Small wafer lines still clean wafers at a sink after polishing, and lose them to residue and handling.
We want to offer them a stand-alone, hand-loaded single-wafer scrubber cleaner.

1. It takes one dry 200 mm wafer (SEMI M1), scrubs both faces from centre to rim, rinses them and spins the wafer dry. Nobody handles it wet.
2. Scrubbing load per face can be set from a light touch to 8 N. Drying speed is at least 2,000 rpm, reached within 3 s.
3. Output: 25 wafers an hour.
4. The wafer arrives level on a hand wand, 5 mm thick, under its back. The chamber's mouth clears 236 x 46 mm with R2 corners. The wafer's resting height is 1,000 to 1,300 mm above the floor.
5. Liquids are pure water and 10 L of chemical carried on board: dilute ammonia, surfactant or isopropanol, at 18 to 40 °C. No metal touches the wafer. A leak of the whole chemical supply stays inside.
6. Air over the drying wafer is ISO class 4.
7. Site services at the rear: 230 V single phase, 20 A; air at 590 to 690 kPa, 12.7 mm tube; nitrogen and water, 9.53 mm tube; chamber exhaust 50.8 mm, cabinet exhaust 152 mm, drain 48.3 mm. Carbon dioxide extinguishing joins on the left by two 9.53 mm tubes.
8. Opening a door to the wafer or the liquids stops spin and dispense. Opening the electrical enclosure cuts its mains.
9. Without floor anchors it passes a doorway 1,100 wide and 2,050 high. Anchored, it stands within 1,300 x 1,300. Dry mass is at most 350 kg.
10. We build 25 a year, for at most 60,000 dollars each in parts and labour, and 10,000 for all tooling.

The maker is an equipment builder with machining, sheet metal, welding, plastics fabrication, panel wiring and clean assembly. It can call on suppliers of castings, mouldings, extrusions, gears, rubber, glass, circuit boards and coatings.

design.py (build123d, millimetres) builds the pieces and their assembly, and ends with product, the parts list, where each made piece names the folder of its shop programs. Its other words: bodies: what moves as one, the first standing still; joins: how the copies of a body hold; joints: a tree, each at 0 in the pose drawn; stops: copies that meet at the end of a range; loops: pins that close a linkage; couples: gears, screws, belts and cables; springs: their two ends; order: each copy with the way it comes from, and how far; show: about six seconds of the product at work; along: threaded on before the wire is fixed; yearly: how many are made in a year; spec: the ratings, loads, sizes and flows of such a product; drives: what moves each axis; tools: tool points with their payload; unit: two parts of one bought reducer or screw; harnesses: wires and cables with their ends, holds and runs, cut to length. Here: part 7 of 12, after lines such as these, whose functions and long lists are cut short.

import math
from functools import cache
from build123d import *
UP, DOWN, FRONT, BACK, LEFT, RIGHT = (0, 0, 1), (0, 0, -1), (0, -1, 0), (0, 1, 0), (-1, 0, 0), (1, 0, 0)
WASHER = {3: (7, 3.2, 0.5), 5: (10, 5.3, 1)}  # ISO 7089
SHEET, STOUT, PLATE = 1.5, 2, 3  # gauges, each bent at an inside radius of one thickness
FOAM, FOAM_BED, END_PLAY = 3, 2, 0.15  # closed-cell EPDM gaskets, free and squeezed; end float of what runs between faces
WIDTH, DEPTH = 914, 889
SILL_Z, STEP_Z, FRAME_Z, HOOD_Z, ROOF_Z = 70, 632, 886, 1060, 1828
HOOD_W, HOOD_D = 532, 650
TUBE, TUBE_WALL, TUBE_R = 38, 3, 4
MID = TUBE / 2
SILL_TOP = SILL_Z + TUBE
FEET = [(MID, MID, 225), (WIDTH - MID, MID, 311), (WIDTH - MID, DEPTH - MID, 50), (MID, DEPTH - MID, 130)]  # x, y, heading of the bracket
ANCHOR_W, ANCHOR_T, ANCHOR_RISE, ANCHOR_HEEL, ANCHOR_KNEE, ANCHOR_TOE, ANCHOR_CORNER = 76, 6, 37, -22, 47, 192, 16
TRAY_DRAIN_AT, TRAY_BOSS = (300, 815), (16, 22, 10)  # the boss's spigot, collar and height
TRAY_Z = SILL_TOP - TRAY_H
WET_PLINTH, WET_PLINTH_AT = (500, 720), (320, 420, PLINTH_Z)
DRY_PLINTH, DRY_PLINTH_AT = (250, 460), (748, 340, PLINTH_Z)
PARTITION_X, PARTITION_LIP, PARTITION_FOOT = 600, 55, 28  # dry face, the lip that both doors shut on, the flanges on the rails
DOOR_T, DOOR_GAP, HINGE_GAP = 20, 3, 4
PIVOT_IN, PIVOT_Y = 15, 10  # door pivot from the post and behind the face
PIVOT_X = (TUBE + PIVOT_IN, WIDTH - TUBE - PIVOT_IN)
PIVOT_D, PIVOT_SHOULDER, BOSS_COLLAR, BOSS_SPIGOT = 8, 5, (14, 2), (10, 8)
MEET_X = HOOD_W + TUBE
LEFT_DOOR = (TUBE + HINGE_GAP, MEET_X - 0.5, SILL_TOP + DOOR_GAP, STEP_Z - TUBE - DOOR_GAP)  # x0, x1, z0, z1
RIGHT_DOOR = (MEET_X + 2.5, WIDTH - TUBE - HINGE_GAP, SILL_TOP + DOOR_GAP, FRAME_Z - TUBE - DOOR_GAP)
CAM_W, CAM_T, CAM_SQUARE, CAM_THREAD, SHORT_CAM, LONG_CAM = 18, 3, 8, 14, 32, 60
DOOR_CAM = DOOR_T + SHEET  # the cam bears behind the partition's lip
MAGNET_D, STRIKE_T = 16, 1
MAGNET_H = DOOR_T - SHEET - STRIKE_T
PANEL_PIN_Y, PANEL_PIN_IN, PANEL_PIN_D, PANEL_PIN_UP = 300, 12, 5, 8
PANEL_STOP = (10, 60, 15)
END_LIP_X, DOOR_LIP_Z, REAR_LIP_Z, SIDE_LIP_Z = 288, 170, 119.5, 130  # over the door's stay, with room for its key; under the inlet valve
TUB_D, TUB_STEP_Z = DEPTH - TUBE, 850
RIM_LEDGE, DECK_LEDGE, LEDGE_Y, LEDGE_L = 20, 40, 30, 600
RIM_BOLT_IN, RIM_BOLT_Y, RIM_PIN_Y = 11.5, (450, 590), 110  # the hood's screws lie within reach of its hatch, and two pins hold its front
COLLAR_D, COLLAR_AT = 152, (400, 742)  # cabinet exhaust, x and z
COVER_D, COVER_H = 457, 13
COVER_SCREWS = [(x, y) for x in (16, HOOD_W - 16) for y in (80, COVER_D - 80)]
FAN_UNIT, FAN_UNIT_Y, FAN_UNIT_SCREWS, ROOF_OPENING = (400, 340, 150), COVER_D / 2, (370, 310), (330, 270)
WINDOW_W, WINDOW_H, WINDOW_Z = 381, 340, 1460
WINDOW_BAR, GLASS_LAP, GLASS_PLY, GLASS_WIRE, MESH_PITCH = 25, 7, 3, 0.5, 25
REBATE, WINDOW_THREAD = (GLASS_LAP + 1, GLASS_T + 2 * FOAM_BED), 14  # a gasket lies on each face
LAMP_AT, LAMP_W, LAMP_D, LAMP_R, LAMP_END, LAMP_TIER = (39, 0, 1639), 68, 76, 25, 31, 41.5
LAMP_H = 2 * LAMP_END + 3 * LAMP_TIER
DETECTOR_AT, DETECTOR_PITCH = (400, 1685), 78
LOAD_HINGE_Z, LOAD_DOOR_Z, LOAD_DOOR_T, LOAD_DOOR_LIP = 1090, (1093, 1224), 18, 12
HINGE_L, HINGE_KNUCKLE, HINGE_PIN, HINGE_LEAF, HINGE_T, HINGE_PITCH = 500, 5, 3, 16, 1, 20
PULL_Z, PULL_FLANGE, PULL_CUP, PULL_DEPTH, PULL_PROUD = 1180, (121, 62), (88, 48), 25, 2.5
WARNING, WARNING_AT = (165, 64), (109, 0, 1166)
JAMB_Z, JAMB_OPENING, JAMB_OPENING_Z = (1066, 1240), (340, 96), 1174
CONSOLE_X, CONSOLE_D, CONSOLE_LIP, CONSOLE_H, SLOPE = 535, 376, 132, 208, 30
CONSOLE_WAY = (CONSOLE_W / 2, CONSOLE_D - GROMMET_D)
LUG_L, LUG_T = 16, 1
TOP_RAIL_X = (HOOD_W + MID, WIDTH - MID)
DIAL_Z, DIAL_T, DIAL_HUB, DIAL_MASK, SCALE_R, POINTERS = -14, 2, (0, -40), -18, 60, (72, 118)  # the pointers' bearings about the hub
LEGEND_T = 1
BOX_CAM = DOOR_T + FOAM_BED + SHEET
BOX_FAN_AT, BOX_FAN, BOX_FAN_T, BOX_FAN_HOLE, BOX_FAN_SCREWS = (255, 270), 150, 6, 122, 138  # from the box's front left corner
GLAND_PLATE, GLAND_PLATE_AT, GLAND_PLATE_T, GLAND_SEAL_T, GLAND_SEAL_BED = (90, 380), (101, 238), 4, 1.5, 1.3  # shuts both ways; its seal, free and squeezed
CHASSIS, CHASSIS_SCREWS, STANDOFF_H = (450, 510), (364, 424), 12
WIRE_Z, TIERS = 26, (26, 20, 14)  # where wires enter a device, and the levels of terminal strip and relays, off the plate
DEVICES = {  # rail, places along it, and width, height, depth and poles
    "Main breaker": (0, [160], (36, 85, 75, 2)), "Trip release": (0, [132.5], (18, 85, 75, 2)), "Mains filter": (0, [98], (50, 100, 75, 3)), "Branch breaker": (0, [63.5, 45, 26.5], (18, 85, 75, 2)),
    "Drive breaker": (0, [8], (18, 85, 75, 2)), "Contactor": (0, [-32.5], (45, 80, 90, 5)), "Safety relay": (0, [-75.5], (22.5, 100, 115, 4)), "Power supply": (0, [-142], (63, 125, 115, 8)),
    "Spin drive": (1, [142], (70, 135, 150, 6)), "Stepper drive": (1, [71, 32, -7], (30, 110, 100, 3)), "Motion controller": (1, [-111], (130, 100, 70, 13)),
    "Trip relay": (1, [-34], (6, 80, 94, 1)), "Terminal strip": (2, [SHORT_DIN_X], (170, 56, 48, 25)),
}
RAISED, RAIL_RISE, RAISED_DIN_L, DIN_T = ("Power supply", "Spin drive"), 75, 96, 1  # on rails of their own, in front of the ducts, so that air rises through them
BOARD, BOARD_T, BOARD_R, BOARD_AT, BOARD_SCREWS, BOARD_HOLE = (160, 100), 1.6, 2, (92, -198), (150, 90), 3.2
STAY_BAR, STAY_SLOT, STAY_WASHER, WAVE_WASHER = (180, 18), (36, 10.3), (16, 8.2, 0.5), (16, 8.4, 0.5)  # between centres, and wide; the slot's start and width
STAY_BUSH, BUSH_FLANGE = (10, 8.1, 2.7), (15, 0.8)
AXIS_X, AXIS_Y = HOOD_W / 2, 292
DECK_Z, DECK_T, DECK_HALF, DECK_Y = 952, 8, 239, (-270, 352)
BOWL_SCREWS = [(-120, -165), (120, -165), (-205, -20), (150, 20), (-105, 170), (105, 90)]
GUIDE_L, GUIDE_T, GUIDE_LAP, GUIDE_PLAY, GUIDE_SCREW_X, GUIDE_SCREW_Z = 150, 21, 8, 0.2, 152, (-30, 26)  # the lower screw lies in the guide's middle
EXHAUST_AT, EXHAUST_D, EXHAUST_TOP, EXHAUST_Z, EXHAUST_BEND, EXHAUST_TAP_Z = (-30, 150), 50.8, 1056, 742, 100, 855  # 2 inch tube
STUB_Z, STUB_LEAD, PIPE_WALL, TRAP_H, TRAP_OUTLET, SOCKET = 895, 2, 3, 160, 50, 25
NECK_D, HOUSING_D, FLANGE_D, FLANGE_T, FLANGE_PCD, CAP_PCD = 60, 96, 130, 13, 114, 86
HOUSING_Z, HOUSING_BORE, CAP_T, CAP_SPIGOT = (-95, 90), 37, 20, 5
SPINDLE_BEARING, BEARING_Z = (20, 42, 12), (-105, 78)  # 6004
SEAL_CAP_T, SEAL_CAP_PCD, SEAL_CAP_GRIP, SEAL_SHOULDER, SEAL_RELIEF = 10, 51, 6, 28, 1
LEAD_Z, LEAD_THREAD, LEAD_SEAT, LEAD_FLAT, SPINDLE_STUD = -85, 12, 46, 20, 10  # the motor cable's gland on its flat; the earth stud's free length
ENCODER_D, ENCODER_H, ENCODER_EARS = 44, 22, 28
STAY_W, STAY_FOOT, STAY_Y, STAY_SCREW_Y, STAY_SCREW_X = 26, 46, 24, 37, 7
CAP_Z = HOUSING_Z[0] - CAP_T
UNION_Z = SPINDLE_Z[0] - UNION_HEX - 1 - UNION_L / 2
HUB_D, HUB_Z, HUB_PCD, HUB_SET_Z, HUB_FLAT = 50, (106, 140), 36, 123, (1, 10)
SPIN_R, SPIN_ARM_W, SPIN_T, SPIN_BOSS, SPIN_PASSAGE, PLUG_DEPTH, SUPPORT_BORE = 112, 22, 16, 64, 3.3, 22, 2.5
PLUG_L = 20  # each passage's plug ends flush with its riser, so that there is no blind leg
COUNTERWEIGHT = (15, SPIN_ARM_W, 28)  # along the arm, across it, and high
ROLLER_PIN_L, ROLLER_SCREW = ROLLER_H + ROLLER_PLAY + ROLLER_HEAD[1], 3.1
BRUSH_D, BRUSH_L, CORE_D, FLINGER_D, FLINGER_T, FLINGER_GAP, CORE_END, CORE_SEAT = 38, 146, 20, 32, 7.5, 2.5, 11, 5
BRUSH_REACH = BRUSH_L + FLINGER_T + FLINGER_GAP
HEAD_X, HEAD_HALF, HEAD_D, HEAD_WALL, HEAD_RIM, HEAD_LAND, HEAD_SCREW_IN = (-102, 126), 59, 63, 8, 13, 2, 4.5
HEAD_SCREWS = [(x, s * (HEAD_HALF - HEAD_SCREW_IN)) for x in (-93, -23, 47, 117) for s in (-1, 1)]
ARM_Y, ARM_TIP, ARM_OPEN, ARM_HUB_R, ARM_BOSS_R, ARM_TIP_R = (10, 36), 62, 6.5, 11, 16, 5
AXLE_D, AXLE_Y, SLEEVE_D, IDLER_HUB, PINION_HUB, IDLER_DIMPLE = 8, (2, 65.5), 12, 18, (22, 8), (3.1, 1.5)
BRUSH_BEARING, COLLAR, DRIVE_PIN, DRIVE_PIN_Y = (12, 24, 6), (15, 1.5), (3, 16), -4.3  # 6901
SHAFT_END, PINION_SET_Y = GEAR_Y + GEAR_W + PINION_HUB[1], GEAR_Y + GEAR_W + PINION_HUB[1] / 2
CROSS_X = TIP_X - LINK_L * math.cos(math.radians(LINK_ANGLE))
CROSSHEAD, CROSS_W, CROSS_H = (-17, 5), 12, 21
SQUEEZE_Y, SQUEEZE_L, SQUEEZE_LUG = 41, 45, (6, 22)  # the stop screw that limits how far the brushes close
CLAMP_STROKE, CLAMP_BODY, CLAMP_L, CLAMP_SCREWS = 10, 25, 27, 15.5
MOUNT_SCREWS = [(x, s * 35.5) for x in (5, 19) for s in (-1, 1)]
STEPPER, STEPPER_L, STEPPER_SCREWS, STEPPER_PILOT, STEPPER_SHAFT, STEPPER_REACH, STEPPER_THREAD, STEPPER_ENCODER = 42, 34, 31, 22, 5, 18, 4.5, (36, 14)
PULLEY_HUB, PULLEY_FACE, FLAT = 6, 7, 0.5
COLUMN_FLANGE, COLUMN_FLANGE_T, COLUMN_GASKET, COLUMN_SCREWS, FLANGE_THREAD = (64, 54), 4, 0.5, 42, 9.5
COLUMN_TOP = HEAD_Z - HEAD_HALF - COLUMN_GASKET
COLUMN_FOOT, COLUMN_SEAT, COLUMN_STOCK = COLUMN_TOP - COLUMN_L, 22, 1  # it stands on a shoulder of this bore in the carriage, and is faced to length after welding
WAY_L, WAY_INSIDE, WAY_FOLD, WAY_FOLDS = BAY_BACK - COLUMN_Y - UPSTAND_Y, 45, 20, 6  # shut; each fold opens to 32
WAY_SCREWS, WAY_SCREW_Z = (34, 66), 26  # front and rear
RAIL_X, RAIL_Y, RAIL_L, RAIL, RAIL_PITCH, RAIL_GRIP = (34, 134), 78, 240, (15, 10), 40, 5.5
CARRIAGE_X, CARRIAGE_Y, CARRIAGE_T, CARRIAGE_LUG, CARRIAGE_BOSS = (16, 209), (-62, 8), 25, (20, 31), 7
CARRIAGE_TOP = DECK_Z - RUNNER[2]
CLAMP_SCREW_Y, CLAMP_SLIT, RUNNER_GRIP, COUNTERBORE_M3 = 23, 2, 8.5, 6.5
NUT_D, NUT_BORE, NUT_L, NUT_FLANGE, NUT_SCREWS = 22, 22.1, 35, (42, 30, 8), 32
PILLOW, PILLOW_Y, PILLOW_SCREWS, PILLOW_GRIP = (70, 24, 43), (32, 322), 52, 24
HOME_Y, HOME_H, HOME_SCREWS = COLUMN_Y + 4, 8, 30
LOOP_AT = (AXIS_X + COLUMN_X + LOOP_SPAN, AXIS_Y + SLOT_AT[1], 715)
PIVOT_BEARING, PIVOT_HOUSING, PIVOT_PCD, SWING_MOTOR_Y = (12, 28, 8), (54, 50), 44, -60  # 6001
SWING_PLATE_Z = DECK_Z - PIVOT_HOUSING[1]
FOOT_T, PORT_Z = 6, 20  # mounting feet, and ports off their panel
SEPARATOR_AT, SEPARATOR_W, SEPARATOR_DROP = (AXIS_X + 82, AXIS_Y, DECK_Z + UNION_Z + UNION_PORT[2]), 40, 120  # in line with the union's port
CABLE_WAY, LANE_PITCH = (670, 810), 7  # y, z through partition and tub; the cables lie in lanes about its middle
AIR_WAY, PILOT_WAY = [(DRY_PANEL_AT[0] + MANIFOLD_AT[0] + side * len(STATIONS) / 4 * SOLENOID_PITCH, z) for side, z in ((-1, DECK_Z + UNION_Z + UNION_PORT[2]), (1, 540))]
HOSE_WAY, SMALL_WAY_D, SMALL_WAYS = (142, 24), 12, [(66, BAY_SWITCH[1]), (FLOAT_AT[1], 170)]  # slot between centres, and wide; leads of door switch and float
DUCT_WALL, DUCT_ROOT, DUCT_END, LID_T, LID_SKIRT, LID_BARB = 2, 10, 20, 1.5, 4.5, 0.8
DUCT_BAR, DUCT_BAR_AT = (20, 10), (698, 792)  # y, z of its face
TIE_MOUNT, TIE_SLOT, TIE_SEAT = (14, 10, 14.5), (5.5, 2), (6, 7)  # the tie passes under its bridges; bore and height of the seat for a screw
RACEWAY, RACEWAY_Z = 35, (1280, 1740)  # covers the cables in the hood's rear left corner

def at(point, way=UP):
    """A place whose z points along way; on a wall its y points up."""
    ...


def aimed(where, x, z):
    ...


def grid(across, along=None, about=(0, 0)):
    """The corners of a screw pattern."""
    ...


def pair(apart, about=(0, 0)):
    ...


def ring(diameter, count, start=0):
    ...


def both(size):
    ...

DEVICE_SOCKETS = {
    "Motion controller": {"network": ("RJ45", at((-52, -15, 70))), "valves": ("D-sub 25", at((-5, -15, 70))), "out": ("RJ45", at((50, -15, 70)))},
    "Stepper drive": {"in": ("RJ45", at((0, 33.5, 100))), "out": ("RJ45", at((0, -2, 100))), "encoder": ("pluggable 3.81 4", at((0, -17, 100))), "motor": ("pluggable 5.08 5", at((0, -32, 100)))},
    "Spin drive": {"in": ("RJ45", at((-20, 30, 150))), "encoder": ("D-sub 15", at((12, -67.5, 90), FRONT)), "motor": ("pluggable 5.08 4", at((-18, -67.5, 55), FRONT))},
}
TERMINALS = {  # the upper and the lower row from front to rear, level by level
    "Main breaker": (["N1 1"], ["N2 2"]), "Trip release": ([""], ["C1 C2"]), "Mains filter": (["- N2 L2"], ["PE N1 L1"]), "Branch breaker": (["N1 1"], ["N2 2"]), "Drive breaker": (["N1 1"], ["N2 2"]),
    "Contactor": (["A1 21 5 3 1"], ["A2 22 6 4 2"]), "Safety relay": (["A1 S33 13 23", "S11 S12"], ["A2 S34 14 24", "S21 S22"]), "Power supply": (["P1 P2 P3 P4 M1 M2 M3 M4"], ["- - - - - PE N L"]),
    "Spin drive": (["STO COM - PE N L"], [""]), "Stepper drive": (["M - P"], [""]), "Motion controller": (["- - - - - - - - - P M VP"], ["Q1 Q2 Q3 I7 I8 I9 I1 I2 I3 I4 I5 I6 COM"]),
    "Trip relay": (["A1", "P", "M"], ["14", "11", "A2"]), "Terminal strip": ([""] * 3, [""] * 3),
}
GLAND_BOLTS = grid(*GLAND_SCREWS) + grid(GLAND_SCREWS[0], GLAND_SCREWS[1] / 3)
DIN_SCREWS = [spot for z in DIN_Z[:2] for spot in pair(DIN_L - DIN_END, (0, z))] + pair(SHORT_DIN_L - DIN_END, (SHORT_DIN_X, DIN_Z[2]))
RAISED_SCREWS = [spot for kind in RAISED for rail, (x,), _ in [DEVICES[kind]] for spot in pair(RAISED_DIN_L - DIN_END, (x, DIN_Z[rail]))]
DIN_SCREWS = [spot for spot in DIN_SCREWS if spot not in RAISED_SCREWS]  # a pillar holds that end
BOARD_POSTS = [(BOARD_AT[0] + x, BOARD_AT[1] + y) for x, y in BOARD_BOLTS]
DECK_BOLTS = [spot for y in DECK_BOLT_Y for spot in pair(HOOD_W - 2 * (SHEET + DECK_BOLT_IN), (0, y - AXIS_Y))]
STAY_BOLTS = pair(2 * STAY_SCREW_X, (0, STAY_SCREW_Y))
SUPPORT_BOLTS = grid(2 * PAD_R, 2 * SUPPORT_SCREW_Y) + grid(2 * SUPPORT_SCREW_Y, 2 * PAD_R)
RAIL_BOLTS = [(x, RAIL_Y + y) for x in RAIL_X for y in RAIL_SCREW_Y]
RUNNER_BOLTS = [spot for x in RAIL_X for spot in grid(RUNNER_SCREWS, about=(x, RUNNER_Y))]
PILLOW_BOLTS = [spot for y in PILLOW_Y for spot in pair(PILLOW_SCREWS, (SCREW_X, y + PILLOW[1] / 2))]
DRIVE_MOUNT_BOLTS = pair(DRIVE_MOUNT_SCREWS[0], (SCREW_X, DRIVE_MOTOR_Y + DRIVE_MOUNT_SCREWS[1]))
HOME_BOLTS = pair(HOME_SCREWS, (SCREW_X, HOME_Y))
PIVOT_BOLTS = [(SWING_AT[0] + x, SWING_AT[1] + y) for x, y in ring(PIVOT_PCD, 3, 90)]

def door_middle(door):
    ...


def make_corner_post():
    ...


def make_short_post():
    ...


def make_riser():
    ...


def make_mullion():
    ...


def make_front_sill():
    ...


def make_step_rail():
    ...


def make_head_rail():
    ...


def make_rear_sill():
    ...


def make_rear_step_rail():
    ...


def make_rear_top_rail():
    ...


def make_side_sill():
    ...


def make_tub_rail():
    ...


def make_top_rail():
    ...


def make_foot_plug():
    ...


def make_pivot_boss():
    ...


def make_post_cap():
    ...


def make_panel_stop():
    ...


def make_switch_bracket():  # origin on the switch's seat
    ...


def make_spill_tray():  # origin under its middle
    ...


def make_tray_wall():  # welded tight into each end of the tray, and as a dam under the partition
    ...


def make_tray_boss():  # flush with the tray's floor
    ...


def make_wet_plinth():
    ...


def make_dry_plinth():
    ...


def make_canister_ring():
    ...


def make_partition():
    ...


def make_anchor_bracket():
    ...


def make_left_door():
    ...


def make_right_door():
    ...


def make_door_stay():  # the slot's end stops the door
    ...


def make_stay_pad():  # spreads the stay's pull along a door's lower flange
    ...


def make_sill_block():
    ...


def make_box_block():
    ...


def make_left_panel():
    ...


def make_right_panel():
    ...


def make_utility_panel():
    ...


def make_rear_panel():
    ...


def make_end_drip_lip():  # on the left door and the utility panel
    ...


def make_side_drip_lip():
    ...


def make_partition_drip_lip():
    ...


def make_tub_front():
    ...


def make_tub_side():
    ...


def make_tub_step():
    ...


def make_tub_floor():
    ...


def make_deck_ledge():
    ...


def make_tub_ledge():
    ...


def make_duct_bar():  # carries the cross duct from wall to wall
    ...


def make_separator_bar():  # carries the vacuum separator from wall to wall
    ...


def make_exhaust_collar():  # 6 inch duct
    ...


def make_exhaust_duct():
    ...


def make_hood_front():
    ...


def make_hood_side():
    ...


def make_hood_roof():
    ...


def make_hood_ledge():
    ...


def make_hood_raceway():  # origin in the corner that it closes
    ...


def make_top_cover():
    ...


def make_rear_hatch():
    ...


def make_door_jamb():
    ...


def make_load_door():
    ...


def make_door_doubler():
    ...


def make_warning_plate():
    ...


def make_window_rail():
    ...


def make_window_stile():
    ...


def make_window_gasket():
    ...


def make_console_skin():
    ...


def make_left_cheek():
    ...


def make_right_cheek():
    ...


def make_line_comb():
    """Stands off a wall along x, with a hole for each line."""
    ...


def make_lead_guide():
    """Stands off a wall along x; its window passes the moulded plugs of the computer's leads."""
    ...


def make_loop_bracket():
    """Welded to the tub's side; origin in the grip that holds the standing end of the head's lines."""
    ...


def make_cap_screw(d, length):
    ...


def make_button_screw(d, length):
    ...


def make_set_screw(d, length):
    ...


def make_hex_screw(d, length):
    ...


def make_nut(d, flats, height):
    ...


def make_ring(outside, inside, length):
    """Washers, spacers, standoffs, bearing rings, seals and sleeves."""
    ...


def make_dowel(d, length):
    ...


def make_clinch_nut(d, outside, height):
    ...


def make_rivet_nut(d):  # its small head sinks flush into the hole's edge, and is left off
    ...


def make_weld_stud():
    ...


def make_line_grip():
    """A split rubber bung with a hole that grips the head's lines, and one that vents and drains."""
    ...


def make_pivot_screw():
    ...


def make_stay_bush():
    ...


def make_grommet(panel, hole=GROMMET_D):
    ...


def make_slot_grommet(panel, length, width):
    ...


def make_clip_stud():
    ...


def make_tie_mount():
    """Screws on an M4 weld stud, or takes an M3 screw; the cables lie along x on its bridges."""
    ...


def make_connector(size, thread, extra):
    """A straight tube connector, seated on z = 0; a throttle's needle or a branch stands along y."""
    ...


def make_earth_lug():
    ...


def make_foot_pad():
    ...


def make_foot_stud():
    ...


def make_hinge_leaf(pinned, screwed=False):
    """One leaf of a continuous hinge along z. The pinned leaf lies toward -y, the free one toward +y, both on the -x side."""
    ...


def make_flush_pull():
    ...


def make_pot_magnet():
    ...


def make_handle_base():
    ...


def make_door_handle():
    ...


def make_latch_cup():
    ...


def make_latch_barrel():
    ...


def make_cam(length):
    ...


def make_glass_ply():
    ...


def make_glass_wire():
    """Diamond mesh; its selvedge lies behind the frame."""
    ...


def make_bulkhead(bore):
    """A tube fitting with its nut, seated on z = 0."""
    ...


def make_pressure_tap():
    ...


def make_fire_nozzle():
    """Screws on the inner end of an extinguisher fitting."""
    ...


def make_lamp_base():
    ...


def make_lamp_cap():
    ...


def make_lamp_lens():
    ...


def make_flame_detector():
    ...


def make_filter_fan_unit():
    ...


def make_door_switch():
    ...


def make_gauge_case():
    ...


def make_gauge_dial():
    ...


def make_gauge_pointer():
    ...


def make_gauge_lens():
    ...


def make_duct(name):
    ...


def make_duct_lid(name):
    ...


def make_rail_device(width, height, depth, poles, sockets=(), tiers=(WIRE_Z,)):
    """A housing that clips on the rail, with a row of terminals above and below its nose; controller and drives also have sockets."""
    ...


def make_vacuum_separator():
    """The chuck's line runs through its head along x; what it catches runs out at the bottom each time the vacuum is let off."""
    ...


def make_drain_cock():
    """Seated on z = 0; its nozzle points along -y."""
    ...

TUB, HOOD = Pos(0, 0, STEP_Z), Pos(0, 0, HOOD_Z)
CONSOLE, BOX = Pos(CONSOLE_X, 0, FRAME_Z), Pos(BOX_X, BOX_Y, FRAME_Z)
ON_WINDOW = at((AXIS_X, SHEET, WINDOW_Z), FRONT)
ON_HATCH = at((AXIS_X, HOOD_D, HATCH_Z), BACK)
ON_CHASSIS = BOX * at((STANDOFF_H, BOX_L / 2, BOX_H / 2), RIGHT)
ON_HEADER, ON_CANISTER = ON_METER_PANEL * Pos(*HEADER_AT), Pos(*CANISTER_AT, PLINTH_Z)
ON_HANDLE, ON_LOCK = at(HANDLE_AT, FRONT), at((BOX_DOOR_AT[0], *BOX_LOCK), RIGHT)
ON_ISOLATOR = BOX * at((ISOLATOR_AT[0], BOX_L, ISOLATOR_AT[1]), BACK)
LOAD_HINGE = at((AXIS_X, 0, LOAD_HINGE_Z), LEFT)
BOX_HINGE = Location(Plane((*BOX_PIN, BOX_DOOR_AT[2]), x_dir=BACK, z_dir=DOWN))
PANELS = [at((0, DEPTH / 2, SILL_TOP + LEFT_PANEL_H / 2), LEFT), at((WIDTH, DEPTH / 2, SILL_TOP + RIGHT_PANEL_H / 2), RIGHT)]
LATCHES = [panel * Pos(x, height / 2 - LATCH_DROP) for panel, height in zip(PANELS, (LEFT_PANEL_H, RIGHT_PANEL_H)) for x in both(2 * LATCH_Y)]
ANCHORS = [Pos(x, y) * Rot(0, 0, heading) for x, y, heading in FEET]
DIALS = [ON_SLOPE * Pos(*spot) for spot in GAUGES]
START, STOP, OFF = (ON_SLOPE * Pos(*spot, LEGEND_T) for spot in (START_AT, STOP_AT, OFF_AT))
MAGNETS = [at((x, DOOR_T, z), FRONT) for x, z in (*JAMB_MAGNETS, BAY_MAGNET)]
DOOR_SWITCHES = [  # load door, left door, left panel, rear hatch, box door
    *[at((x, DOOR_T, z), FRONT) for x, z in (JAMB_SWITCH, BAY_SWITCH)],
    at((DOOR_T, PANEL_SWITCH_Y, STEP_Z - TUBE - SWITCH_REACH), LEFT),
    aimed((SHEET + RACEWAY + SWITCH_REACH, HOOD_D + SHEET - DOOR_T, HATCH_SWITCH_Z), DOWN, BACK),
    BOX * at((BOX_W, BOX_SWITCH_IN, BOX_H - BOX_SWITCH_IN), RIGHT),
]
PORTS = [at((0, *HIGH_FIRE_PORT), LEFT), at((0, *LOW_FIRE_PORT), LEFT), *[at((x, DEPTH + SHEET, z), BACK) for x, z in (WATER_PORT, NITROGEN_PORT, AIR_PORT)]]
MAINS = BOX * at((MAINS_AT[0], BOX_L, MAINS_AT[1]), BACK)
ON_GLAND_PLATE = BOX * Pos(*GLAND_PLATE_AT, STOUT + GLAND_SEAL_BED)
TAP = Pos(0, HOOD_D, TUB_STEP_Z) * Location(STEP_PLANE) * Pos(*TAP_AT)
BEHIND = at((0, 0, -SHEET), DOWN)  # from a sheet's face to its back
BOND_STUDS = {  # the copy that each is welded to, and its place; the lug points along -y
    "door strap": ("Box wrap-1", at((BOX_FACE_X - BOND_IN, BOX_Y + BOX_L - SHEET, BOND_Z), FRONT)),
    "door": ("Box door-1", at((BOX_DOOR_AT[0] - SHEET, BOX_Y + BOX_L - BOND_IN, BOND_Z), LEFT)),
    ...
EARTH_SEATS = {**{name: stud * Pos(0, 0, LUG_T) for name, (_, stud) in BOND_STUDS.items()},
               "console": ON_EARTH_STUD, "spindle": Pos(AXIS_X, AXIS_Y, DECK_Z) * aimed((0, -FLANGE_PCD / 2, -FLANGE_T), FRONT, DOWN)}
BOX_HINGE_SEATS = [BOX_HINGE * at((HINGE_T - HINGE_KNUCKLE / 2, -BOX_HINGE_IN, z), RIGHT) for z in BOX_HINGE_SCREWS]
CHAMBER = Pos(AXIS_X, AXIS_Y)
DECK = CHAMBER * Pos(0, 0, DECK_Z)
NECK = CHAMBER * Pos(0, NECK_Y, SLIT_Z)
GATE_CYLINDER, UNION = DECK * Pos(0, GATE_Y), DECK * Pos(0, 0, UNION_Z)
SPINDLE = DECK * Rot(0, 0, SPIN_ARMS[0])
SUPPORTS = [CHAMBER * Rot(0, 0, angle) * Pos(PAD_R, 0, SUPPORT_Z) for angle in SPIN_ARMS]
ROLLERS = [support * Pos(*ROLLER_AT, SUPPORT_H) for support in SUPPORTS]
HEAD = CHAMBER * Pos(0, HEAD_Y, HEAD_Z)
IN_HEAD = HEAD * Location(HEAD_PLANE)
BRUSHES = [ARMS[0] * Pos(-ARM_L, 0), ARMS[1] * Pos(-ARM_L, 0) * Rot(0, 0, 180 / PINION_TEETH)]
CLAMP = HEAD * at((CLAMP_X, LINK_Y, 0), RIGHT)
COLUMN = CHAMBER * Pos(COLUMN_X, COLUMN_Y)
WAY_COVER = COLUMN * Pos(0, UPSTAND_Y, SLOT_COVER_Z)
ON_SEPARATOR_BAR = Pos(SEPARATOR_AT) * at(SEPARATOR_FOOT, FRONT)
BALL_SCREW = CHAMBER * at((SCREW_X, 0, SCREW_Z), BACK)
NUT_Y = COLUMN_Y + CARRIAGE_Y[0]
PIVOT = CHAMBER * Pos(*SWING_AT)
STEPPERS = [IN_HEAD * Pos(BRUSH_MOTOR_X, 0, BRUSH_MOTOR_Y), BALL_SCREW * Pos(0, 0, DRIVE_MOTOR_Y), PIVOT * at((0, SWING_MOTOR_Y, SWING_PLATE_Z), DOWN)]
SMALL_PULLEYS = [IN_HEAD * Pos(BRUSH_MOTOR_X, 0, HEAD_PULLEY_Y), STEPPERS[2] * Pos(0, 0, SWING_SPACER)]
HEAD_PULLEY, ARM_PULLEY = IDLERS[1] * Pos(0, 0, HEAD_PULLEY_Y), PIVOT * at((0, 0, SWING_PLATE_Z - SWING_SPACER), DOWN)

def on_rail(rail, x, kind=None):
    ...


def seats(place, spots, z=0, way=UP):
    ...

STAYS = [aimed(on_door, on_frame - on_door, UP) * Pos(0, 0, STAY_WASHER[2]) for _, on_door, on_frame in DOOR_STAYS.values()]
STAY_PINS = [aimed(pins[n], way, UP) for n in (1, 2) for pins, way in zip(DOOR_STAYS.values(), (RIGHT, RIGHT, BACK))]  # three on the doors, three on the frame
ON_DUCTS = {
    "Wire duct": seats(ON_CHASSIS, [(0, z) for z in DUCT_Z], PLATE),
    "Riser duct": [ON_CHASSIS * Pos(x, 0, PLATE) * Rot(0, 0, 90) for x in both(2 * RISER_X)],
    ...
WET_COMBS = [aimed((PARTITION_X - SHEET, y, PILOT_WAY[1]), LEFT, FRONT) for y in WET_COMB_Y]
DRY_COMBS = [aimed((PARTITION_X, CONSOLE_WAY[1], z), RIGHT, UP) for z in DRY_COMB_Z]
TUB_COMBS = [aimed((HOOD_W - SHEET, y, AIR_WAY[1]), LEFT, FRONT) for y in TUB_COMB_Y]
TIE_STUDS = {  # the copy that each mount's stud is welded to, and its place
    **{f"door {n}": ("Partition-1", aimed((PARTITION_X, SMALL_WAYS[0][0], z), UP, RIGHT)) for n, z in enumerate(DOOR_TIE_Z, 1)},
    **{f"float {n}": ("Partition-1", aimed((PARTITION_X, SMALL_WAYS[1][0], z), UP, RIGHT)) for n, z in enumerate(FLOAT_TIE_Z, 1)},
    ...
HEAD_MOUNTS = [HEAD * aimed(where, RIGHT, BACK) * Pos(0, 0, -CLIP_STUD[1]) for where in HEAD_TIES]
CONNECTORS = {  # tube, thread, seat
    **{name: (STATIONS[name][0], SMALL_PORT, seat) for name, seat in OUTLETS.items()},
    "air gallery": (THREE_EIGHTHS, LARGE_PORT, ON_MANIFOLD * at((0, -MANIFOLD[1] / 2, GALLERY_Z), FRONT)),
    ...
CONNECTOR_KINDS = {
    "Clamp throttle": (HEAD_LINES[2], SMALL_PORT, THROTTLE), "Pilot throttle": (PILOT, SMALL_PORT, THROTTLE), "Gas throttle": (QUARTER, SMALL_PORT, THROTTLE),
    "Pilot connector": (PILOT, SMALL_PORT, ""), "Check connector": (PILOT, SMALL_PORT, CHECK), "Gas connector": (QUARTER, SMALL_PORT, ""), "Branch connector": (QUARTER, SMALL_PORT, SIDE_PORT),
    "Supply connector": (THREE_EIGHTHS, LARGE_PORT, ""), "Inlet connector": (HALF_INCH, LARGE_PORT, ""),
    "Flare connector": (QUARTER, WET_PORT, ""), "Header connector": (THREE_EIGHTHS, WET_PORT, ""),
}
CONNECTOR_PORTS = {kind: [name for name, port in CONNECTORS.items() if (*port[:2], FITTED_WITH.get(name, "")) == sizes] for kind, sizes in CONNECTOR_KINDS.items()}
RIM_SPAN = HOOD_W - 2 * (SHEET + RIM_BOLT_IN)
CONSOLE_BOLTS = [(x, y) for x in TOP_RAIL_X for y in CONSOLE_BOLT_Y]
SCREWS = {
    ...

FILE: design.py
    "gland plate": ("Button screw M4x12", seats(ON_GLAND_PLATE, GLAND_BOLTS, GLAND_PLATE_T)),
    "box hinge": ("Button screw M4x8", BOX_HINGE_SEATS),
    "chassis": ("Button screw M4x12", seats(ON_CHASSIS, grid(*CHASSIS_SCREWS), PLATE)),
    "rails": ("Button screw M4x8", seats(ON_CHASSIS, DIN_SCREWS, PLATE + DIN_T)),
    "raised rails": ("Button screw M4x8", seats(ON_CHASSIS, RAISED_SCREWS, PLATE + RAIL_RISE + 2 * DIN_T)),
    "board": ("Button screw M3x8", seats(ON_CHASSIS, BOARD_POSTS, STANDOFF_H + BOARD_T)),
    "deck": ("Cap screw M5x20", seats(DECK, DECK_BOLTS, DECK_T)),
    "bowl": ("Cap screw M5x20", seats(DECK, BOWL_SCREWS, -WASHER[5][2], DOWN)),
    "gate guides": ("Button screw M4x30", [NECK * at((x, -GUIDE_T, z), FRONT) for x in both(2 * GUIDE_SCREW_X) for z in GUIDE_SCREW_Z]),
    "spindle": ("Cap screw M6x20", seats(DECK, ring(FLANGE_PCD, 4, 45), -FLANGE_T, DOWN)),
    "spindle cap": ("Cap screw M5x30", seats(DECK, ring(CAP_PCD, 4, 45), CAP_Z, DOWN)),
    "seal cap": ("Cap screw M3x12", seats(DECK, ring(SEAL_CAP_PCD, 4, 45), HOUSING_Z[1] + SEAL_CAP_GRIP)),
    "spindle earth": ("Set screw M4x20", [EARTH_SEATS["spindle"] * Pos(0, 0, SPINDLE_STUD)]),
    "encoder": ("Button screw M3x8", seats(DECK, pair(2 * ENCODER_EARS), CAP_Z - PLATE, DOWN)),
    "union stay": ("Button screw M4x8", seats(DECK, STAY_BOLTS, CAP_Z - STOUT, DOWN)),
    "union": ("Button screw M4x8", [DECK * at((0, STAY_Y + STOUT, UNION_Z), BACK)]),
    "hub": ("Set screw M5x12", [SPINDLE * at((SPINDLE_BEARING[0] / 2 - HUB_FLAT[0] + 12, 0, HUB_SET_Z), RIGHT)]),
    "spin plate": ("Cap screw M4x25", seats(SPINDLE, ring(HUB_PCD, 4, 45), HUB_Z[1] + SPIN_T)),
    "supports": ("Cap screw M4x55", seats(SPINDLE, SUPPORT_BOLTS, HUB_Z[1] - COUNTERWEIGHT[2], DOWN)),
    "rollers": ("Button screw M3x16", [roller * Pos(0, 0, ROLLER_PIN_L) for roller in ROLLERS]),
    "passages": ("Set screw M4x20", [support * at((SUPPORT_BORE / 2 + PLUG_L, 0, -SPIN_T / 2), RIGHT) for support in SUPPORTS]),  # sealed with PTFE tape
    "upper pinion": ("Set screw M4x5", [BRUSHES[0] * at((BRUSH_BEARING[0] / 2 - FLAT + 5, 0, PINION_SET_Y), RIGHT)]),
    "lower pinion": ("Set screw M4x5", [BRUSHES[1] * at((BRUSH_BEARING[0] / 2 - FLAT + 5, 0, PINION_SET_Y), RIGHT)]),
    "head pulley": ("Set screw M3x6", [HEAD_PULLEY * at((IDLER_HUB / 2 - IDLER_DIMPLE[1] + 6, 0, PULLEY_HUB / 2), RIGHT)]),
    **{name: ("Set screw M3x6", [pulley * at((bore / 2 - FLAT + 6, 0, PULLEY_HUB / 2), RIGHT)]) for name, pulley, bore in (
        ("arm pulley", ARM_PULLEY, PIVOT_BEARING[0]), ("brush motor pulley", SMALL_PULLEYS[0], STEPPER_SHAFT), ("arm motor pulley", SMALL_PULLEYS[1], STEPPER_SHAFT))},
    "brush motor": ("Button screw M3x6", seats(STEPPERS[0], grid(STEPPER_SCREWS), PLATE)),
    "traverse motor": ("Button screw M3x6", seats(STEPPERS[1], grid(STEPPER_SCREWS), STOUT)),
    "arm motor": ("Button screw M3x6", seats(STEPPERS[2], grid(STEPPER_SCREWS), PLATE)),
    "brush motor plate": ("Button screw M3x12", seats(STEPPERS[0], MOUNT_SCREWS, PLATE + WASHER[3][2])),
    "head ties": ("Button screw M3x12", [mount * Pos(0, 0, TIE_SEAT[1]) for mount in HEAD_MOUNTS]),
    "clamp cylinder": ("Cap screw M4x16", seats(CLAMP, grid(CLAMP_SCREWS), -HEAD_WALL, DOWN)),
    "squeeze": ("Hex screw M4x45", [HEAD * at((CROSS_X + CROSSHEAD[0] - CLAMP_STROKE - SQUEEZE_L, SQUEEZE_Y, 0), LEFT)]),
    "head cover": ("Button screw M3x12", seats(IN_HEAD, HEAD_SCREWS, HEAD_D + PLATE)),
    "upper brush": ("Cap screw M4x12", seats(BRUSHES[0], [(0, 0)], CORE_SEAT - BRUSH_REACH, DOWN)),
    "lower brush": ("Cap screw M4x12", seats(BRUSHES[1], [(0, 0)], CORE_SEAT - BRUSH_REACH, DOWN)),
    "column": ("Cap screw M4x12", seats(COLUMN, grid(COLUMN_SCREWS), COLUMN_TOP - COLUMN_FLANGE_T, DOWN)),
    "column clamp": ("Cap screw M5x30", [COLUMN * at((-CARRIAGE_LUG[0], CLAMP_SCREW_Y, CARRIAGE_TOP - CARRIAGE_T / 2), LEFT)]),
    "way cover front": ("Button screw M3x8", [WAY_COVER * at((x, -SHEET, WAY_SCREW_Z), FRONT) for x in both(WAY_SCREWS[0])]),
    "way cover rear": ("Button screw M3x8", [WAY_COVER * at((x, WAY_L - SHEET, WAY_SCREW_Z), FRONT) for x in both(WAY_SCREWS[1])]),
    "guide rails": ("Cap screw M3x12", seats(DECK, RAIL_BOLTS, -RAIL_GRIP, DOWN)),
    "home switch": ("Cap screw M3x12", seats(DECK, HOME_BOLTS, 3 - HOME_H, DOWN)),
    "runners": ("Cap screw M3x12", seats(CHAMBER, RUNNER_BOLTS, CARRIAGE_TOP - RUNNER_GRIP, DOWN)),
    "ball nut": ("Cap screw M4x16", seats(BALL_SCREW, pair(NUT_SCREWS), NUT_Y - NUT_FLANGE[2], DOWN)),
    "screw supports": ("Cap screw M5x30", seats(DECK, PILLOW_BOLTS, -PILLOW_GRIP, DOWN)),
    "traverse mount": ("Button screw M4x8", seats(DECK, DRIVE_MOUNT_BOLTS, -STOUT, DOWN)),
    "arm housing": ("Cap screw M4x60", seats(CHAMBER, PIVOT_BOLTS, SWING_PLATE_Z - PLATE, DOWN)),
}
RIVETED = {  # screws that go into rivet nuts: what they clamp, and the copy that each nut is set in
    "utility panel": (SHEET, ["Rear sill-1", "Rear step rail-1"] * 3), "rear panel": (SHEET, ["Rear sill-1", "Rear top rail-1"] * 2),
    "tub": (PLATE, ["Tub rail-1"] * 3 + ["Tub rail-2"] * 3), "box": (STOUT, ["Top rail-1"] * 2 + ["Top rail-2"] * 2),
    "pumps": (FOOT_T, ["Wet plinth-1"] * 8), "float switch": (FOOT_T, ["Wet plinth-1"] * 2), "computer": (STOUT, ["Dry plinth-1"] * 4),
    "deck": (DECK_T, ["Deck ledge-1", "Deck ledge-2"] * 2), "hood": (PLATE, ["Tub ledge-1", "Tub ledge-2"] * 2), "top cover": (COVER_H, ["Hood roof-1"] * 4),
}
CLINCHED = {  # screws that go into M4 clinch nuts: from their heads to the sheet's back, and the sheet
    "rear hatch": (2 * SHEET, "Hood side-1"), "stand": (STOUT + SHEET, "Console skin-1"), "box hinge": (HINGE_T + SHEET, "Box wrap-1"),
    "trunk duct": (DUCT_WALL + SHEET, "Partition-1"), "side duct": (DUCT_WALL + SHEET, "Tub side-1"), "box fan": (BOX_FAN_T + STOUT, "Box roof-1"),
    "rails": (DIN_T + PLATE, "Chassis plate-1"), "raised rails": (RAIL_RISE + 2 * DIN_T + PLATE, "Chassis plate-1"),  # by way of the pillars
    "wire duct": (DUCT_WALL + PLATE, "Chassis plate-1"), "riser duct": (DUCT_WALL + PLATE, "Chassis plate-1"), "gland plate": (GLAND_PLATE_T + GLAND_SEAL_BED + STOUT, "Box floor-1"),
}


def thread_of(job):
    return int(SCREWS[job][0].split(" M")[1].split("x")[0])


def screws(kind):
    """Every copy of one screw."""
    head, _, size = kind.split()
    shape = {"Button": make_button_screw, "Cap": make_cap_screw, "Hex": make_hex_screw, "Set": make_set_screw}[head](*map(int, size[1:].split("x")))
    return [place * shape for screw, places in SCREWS.values() if screw == kind for place in places]


def copies(shape, places):
    return [place * shape for place in places]


def devices(kind):
    rail, places, size = DEVICES[kind]
    return copies(make_rail_device(*size, DEVICE_SOCKETS.get(kind, {}).values(), TIERS[:len(TERMINALS[kind][0])]), [on_rail(rail, x, kind) for x in places])


def ducts(name, make=make_duct):
    return copies(make(name), ON_DUCTS[name])


def connectors(kind):
    return copies(make_connector(*CONNECTOR_KINDS[kind]), [CONNECTORS[name][2] for name in CONNECTOR_PORTS[kind]])


def rivet_nuts(d):
    return copies(make_rivet_nut(d), [seat * Pos(0, 0, -grip) for job, (grip, _) in RIVETED.items() if thread_of(job) == d for seat in SCREWS[job][1]])


if __name__ == "__main__":
    sill, step, top = SILL_Z + MID, STEP_Z - MID, FRAME_Z - MID
    ledge_y = LEDGE_Y + LEDGE_L / 2
    ledges = [Pos(SHEET, ledge_y), Pos(HOOD_W - SHEET, ledge_y) * Rot(0, 0, 180)]
    spindle_bearings = [DECK * Pos(0, 0, z) for z in BEARING_Z]
    brush_bearings = [brush * Pos(0, 0, z) for brush in BRUSHES for z in (ARM_Y[0], ARM_Y[1] - BRUSH_BEARING[2])]
    arm_bearings = [PIVOT * Pos(0, 0, SWING_PLATE_Z + z) for z in (0, PIVOT_HOUSING[1] - PIVOT_BEARING[2])]
    screw_supports = [BALL_SCREW * Pos(0, 0, y) for y in PILLOW_Y]
    pivots = [at((x, PIVOT_Y, SILL_TOP)) for x in PIVOT_X] + [at((x, PIVOT_Y, z - TUBE), DOWN) for x, z in zip(PIVOT_X, (STEP_Z, FRAME_Z))]
    studs = [place for _, place in TIE_STUDS.values()]
    assembly = Compound(children=[
        Pos(MID, MID, SILL_Z) * make_short_post(),  # Short post-1

        *copies(make_corner_post(), [Pos(x, y, SILL_Z) for x, y, _ in FEET[1:]]),  # Corner post
        Pos(TOP_RAIL_X[0], MID, STEP_Z - TUBE) * make_riser(),  # Riser-1
        Pos(TOP_RAIL_X[0], DEPTH - MID, SILL_TOP) * make_mullion(),  # Mullion-1
        Pos(TUBE, MID, sill) * make_front_sill(),  # Front sill-1
        Pos(TUBE, MID, step) * make_step_rail(),  # Step rail-1
        Pos(MEET_X, MID, top) * make_head_rail(),  # Head rail-1
        Pos(TUBE, DEPTH - MID, sill) * make_rear_sill(),  # Rear sill-1
        Pos(TUBE, DEPTH - MID, step) * make_rear_step_rail(),  # Rear step rail-1
        Pos(TUBE, DEPTH - MID, top) * make_rear_top_rail(),  # Rear top rail-1
        *copies(make_side_sill(), [Pos(MID, TUBE, sill) * Rot(0, 0, 90), Pos(WIDTH - MID, DEPTH - TUBE, sill) * Rot(0, 0, -90)]),  # Side sill
        *copies(make_tub_rail(), [Pos(x, TUBE, step) for x in (MID, HOOD_W - MID)]),  # Tub rail
        *copies(make_top_rail(), [Pos(x, TUBE, top) for x in TOP_RAIL_X]),  # Top rail
        *copies(make_foot_plug(), [Pos(x, y, SILL_Z) for x, y, _ in FEET]),  # Foot plug
        *copies(make_post_cap(), [Pos(x, y, FRAME_Z - PLATE) for x, y, _ in FEET[1:]] + [Pos(TOP_RAIL_X[0], MID, z) for z in (FRAME_Z - PLATE, STEP_Z - TUBE)]),  # Post cap
        *copies(make_panel_stop(), [Pos(DOOR_T + PANEL_STOP[0] / 2, DEPTH / 2, STEP_Z - TUBE), Pos(WIDTH - DOOR_T - PANEL_STOP[0] / 2, DEPTH / 2, FRAME_Z - TUBE)]),  # Panel stop
        *copies(make_dowel(PANEL_PIN_D, PANEL_PIN_UP), seats(Pos(WIDTH / 2, DEPTH / 2), grid(WIDTH - 2 * PANEL_PIN_IN, 2 * PANEL_PIN_Y), SILL_TOP)),  # Panel pin
        *copies(make_dowel(PANEL_PIN_D, PANEL_PIN_UP), seats(HOOD, pair(RIM_SPAN, (AXIS_X, RIM_PIN_Y)))),  # Panel pin
        Pos(WIDTH / 2, DEPTH / 2, TRAY_Z) * make_spill_tray(),  # Spill tray-1
        *copies(make_tray_wall(), [at((x, DEPTH / 2, TRAY_Z), RIGHT) for x in (TUBE, WIDTH - TUBE - STOUT, PARTITION_X - 2 * SHEET - STOUT)]),  # Tray wall
        Pos(*TRAY_DRAIN_AT, TRAY_Z) * make_tray_boss(),  # Tray boss-1
        at((*TRAY_DRAIN_AT, TRAY_Z - TRAY_BOSS[2]), DOWN) * make_drain_cock(),  # Drain cock-1
        Pos(WET_PLINTH_AT) * make_wet_plinth(),  # Wet plinth-1
        Pos(DRY_PLINTH_AT) * make_dry_plinth(),  # Dry plinth-1
        ON_CANISTER * make_canister_ring(),  # Canister ring-1
        Pos(PARTITION_X, 0, SILL_TOP) * make_partition(),  # Partition-1
        *copies(make_foot_pad(), ANCHORS),  # Foot pad
        *copies(make_foot_stud(), ANCHORS),  # Foot stud
        *copies(make_anchor_bracket(), ANCHORS),  # Anchor bracket
        *copies(make_ring(24, 13, 2.5), [anchor * Pos(0, 0, ANCHOR_RISE + ANCHOR_T) for anchor in ANCHORS]),  # Foot washer
        *copies(make_nut(12, 18, 10.8), [anchor * Pos(0, 0, z) for z in (ANCHOR_RISE + ANCHOR_T + 2.5, SILL_Z - 10.8) for anchor in ANCHORS]),  # Foot nut

        at(door_middle(LEFT_DOOR), FRONT) * make_left_door(),  # Left door-1
        at(door_middle(RIGHT_DOOR), FRONT) * make_right_door(),  # Right door-1
        *copies(make_pivot_boss(), pivots),  # Pivot boss
        *copies(make_ring(BOSS_COLLAR[0], PIVOT_D + 0.2, DOOR_GAP - BOSS_COLLAR[1]), [pivot * Pos(0, 0, BOSS_COLLAR[1]) for pivot in pivots[:2]]),  # Pivot washer
        *copies(make_pivot_screw(), [pivot * Pos(0, 0, BOSS_COLLAR[1] + PIVOT_SHOULDER) for pivot in pivots]),  # Pivot screw
        *copies(make_pivot_screw(), [pin * Pos(0, 0, PIVOT_SHOULDER) for pin in STAY_PINS]),  # Pivot screw
        *copies(make_door_stay(), STAYS),  # Door stay
        *copies(make_stay_pad(), STAY_PINS[:3]),  # Stay pad
        *copies(make_sill_block(), STAY_PINS[3:5]),  # Sill block
        STAY_PINS[5] * make_box_block(),  # Box block-1
        *copies(make_ring(*STAY_WASHER), STAY_PINS),  # Stay washer
        *copies(make_stay_bush(), [pin * Pos(0, 0, STAY_WASHER[2] + PLATE) for pin in STAY_PINS]),  # Stay bush
        *copies(make_ring(*WAVE_WASHER), [pin * Pos(0, 0, STAY_WASHER[2] + PLATE + BUSH_FLANGE[1]) for pin in STAY_PINS]),  # Wave washer
        ON_HANDLE * make_handle_base(),  # Handle base-1
        ON_HANDLE * make_door_handle(),  # Door handle-1
        *copies(make_cam(SHORT_CAM), [ON_HANDLE * Pos(0, 0, -DOOR_CAM), ON_LOCK * Pos(0, 0, -BOX_CAM) * Rot(0, 0, 180)]),  # Short cam
        PANELS[0] * make_left_panel(),  # Left panel-1
        PANELS[1] * make_right_panel(),  # Right panel-1
        *copies(make_latch_cup(), LATCHES),  # Latch cup
        *copies(make_latch_barrel(), LATCHES),  # Latch barrel
        *copies(make_cam(LONG_CAM), [latch * Pos(0, 0, -TUBE) * Rot(0, 0, 90) for latch in LATCHES]),  # Long cam
        at((0, DEPTH, SILL_Z), FRONT) * make_utility_panel(),  # Utility panel-1
        at((MEET_X, DEPTH, SILL_Z), FRONT) * make_rear_panel(),  # Rear panel-1
        *copies(make_end_drip_lip(), [at((END_LIP_X, SHEET, DOOR_LIP_Z), BACK), at((END_LIP_X, DEPTH, REAR_LIP_Z), FRONT)]),  # End drip lip
        at((SHEET, DEPTH / 2, SIDE_LIP_Z), RIGHT) * make_side_drip_lip(),  # Side drip lip-1
        at((MEET_X, DOOR_T + SHEET, SIDE_LIP_Z), BACK) * make_partition_drip_lip(),  # Partition drip lip-1
        *copies(make_pot_magnet(), MAGNETS),  # Door magnet
        *copies(make_ring(MAGNET_D, 3, STRIKE_T), [magnet * Pos(0, 0, MAGNET_H) for magnet in MAGNETS] + [DOOR_SWITCHES[4] * Pos(0, 0, MAGNET_H + FOAM_BED)]),  # Strike
        *copies(make_door_switch(), DOOR_SWITCHES),  # Door switch
        *copies(make_switch_bracket(), DOOR_SWITCHES[2:4]),  # Switch bracket
        *copies(make_bulkhead(9.6), PORTS[:4]),  # Bulkhead fitting
        PORTS[4] * make_bulkhead(12.8),  # Air fitting-1
        *copies(make_fire_nozzle(), [place * at((0, 0, -24), DOWN) for place in PORTS[:2]]),  # Fire nozzle
        *copies(make_nut(12, 18, 6), [place * BEHIND for place in (*DOOR_SWITCHES, TAP)]),  # Nut M12
        *copies(make_nut(16, 24, 8), [place * BEHIND for place in (*PORTS, MAINS)] + [GATE_CYLINDER * Pos(0, 0, DECK_T)]),  # Nut M16
        *copies(make_nut(22, 27, 5), [place * BEHIND for place in (ON_HANDLE, ON_LOCK, *[button * Pos(0, 0, -LEGEND_T) for button in (START, STOP, OFF)])] + [ON_ISOLATOR]),  # Nut M22
        *copies(make_grommet(SHEET), [at((PARTITION_X, *CABLE_WAY), RIGHT), at((HOOD_W - SHEET, *CABLE_WAY), LEFT), CONSOLE * Pos(*CONSOLE_WAY, CONSOLE_H)]),  # Grommet
        *copies(make_slot_grommet(SHEET, *HOSE_WAY), [at((PARTITION_X, *way), RIGHT) for way in (AIR_WAY, PILOT_WAY)] + [at((HOOD_W - SHEET, *AIR_WAY), LEFT)]),  # Slot grommet
        *copies(make_grommet(SHEET, SMALL_WAY_D), [at((PARTITION_X, *way), RIGHT) for way in SMALL_WAYS]),  # Small grommet
        *ducts("Trunk duct"),  # Trunk duct
        *ducts("Trunk duct", make_duct_lid),  # Trunk duct lid
        *ducts("Side duct"),  # Side duct
        *ducts("Side duct", make_duct_lid),  # Side duct lid
        *ducts("Cross duct"),  # Cross duct
        *ducts("Cross duct", make_duct_lid),  # Cross duct lid
        *copies(make_line_comb(), WET_COMBS + TUB_COMBS),  # Line comb
        *copies(make_lead_guide(), DRY_COMBS),  # Lead guide
        *copies(make_clip_stud(), studs),  # Clip stud
        *copies(make_tie_mount(), studs + HEAD_MOUNTS),  # Tie mount

        TUB * make_tub_front(),  # Tub front-1
        TUB * make_tub_side(),  # Tub side-1
        Pos(0, HOOD_D, TUB_STEP_Z) * make_tub_step(),  # Tub step-1
        TUB * make_tub_floor(),  # Tub floor-1
        *copies(make_deck_ledge(), [ledge * Pos(0, 0, DECK_Z) for ledge in ledges]),  # Deck ledge
        *copies(make_tub_ledge(), [ledge * HOOD for ledge in ledges]),  # Tub ledge
        at((COLLAR_AT[0], TUB_D - SHEET, COLLAR_AT[1]), BACK) * make_exhaust_collar(),  # Exhaust collar-1
        CHAMBER * Pos(*EXHAUST_AT, STUB_Z) * make_exhaust_duct(),  # Exhaust duct-1
        TAP * make_pressure_tap(),  # Pressure tap-1
        Pos(LOOP_AT) * make_loop_bracket(),  # Loop bracket-1
        at((AXIS_X, *DUCT_BAR_AT), FRONT) * make_duct_bar(),  # Duct bar-1
        ON_SEPARATOR_BAR * make_separator_bar(),  # Separator bar-1
        Pos(SEPARATOR_AT) * make_vacuum_separator(),  # Vacuum separator-1
        *copies(make_line_grip(), [aimed(LOOP_AT, LEFT, UP), COLUMN * at((0, 0, COLUMN_FOOT), DOWN)]),  # Line grip

        HOOD * make_hood_front(),  # Hood front-1
        HOOD * make_hood_side(),  # Hood side-1
        Pos(0, 0, ROOF_Z) * make_hood_roof(),  # Hood roof-1
        Pos(SHEET, HOOD_D - SHEET, RACEWAY_Z[0]) * make_hood_raceway(),  # Hood raceway-1
        *copies(make_hood_ledge(), [ledge * HOOD * Rot(180, 0, 0) for ledge in ledges]),  # Hood ledge
        Pos(AXIS_X, COVER_D / 2, ROOF_Z + COVER_H) * make_top_cover(),  # Top cover-1
        *copies(make_ring(10, 5.3, COVER_H - SHEET), seats(Pos(), COVER_SCREWS, ROOF_Z)),  # Cover spacer
        Pos(AXIS_X, FAN_UNIT_Y, ROOF_Z - PLATE) * make_filter_fan_unit(),  # Filter fan unit-1
        ON_HATCH * make_rear_hatch(),  # Rear hatch-1
        at((AXIS_X, DOOR_T + SHEET, sum(JAMB_Z) / 2), BACK) * make_door_jamb(),  # Door jamb-1
        at((AXIS_X, 0, sum(LOAD_DOOR_Z) / 2), FRONT) * make_load_door(),  # Load door-1
        LOAD_HINGE * make_hinge_leaf(True),  # Fixed hinge leaf-1
        BOX_HINGE * make_hinge_leaf(True, screwed=True),  # Screwed hinge leaf-1
        *copies(make_hinge_leaf(False), [LOAD_HINGE, BOX_HINGE]),  # Door hinge leaf
        at((AXIS_X, 0, PULL_Z), FRONT) * make_flush_pull(),  # Flush pull-1
        at((AXIS_X, SHEET, PULL_Z), BACK) * make_door_doubler(),  # Door doubler-1
        at(WARNING_AT, FRONT) * make_warning_plate(),  # Warning plate-1
        *copies(make_window_gasket(), [ON_WINDOW * Pos(0, 0, z) for z in (0, FOAM - REBATE[1])]),  # Window gasket
        *copies(make_glass_ply(), [ON_WINDOW * Pos(0, 0, -FOAM_BED - k * (GLASS_PLY + GLASS_WIRE)) for k in range(2)]),  # Window glass
        ON_WINDOW * Pos(0, 0, -FOAM_BED - GLASS_PLY) * make_glass_wire(),  # Window wire-1
        *copies(make_window_rail(), [ON_WINDOW * Rot(0, 0, turn) * Pos(0, WINDOW_H / 2) for turn in (0, 180)]),  # Window rail
        *copies(make_window_stile(), [ON_WINDOW * Rot(0, 0, turn) * Pos(0, WINDOW_W / 2) for turn in (90, 270)]),  # Window stile
        Pos(LAMP_AT) * make_lamp_base(),  # Lamp base-1
        Pos(LAMP_AT) * Pos(0, 0, LAMP_END) * make_lamp_lens(),  # Green lens-1
        Pos(LAMP_AT) * Pos(0, 0, LAMP_END + LAMP_TIER) * make_lamp_lens(),  # Amber lens-1
        Pos(LAMP_AT) * Pos(0, 0, LAMP_END + 2 * LAMP_TIER) * make_lamp_lens(),  # Red lens-1
        Pos(LAMP_AT) * Pos(0, 0, LAMP_H - LAMP_END) * make_lamp_cap(),  # Lamp cap-1
        at((SHEET, *DETECTOR_AT), RIGHT) * make_flame_detector(),  # Flame detector-1

        CONSOLE * make_console_skin(),  # Console skin-1
        CONSOLE * make_left_cheek(),  # Left cheek-1
        Pos(WIDTH, 0, FRAME_Z) * make_right_cheek(),  # Right cheek-1
        *copies(make_clinch_nut(6, 11, 4), seats(Pos(), CONSOLE_BOLTS, FRAME_Z + SHEET)),  # Clinch nut M6
        *copies(make_weld_stud(), [stud for _, stud in BOND_STUDS.values()]),  # Earth stud
        *copies(make_ring(8, 4.3, LUG_T), EARTH_SEATS.values()),  # Lock washer
        *copies(make_earth_lug(), [seat * Pos(0, 0, LUG_T) for seat in EARTH_SEATS.values()]),  # Earth lug
        *copies(make_nut(4, 7, 3.2), [seat * Pos(0, 0, 2 * LUG_T) for seat in EARTH_SEATS.values()] + [HEAD * at((HEAD_X[0], SQUEEZE_Y, 0), LEFT)]),  # Nut M4
        *copies(make_gauge_case(), DIALS),  # Gauge case
        *copies(make_gauge_dial(), DIALS),  # Gauge dial
        *copies(make_gauge_pointer(), [dial * Pos(*DIAL_HUB, DIAL_Z) * Rot(0, 0, bearing) for dial in DIALS for bearing in POINTERS]),  # Gauge pointer
        *copies(make_gauge_lens(), DIALS),  # Gauge lens
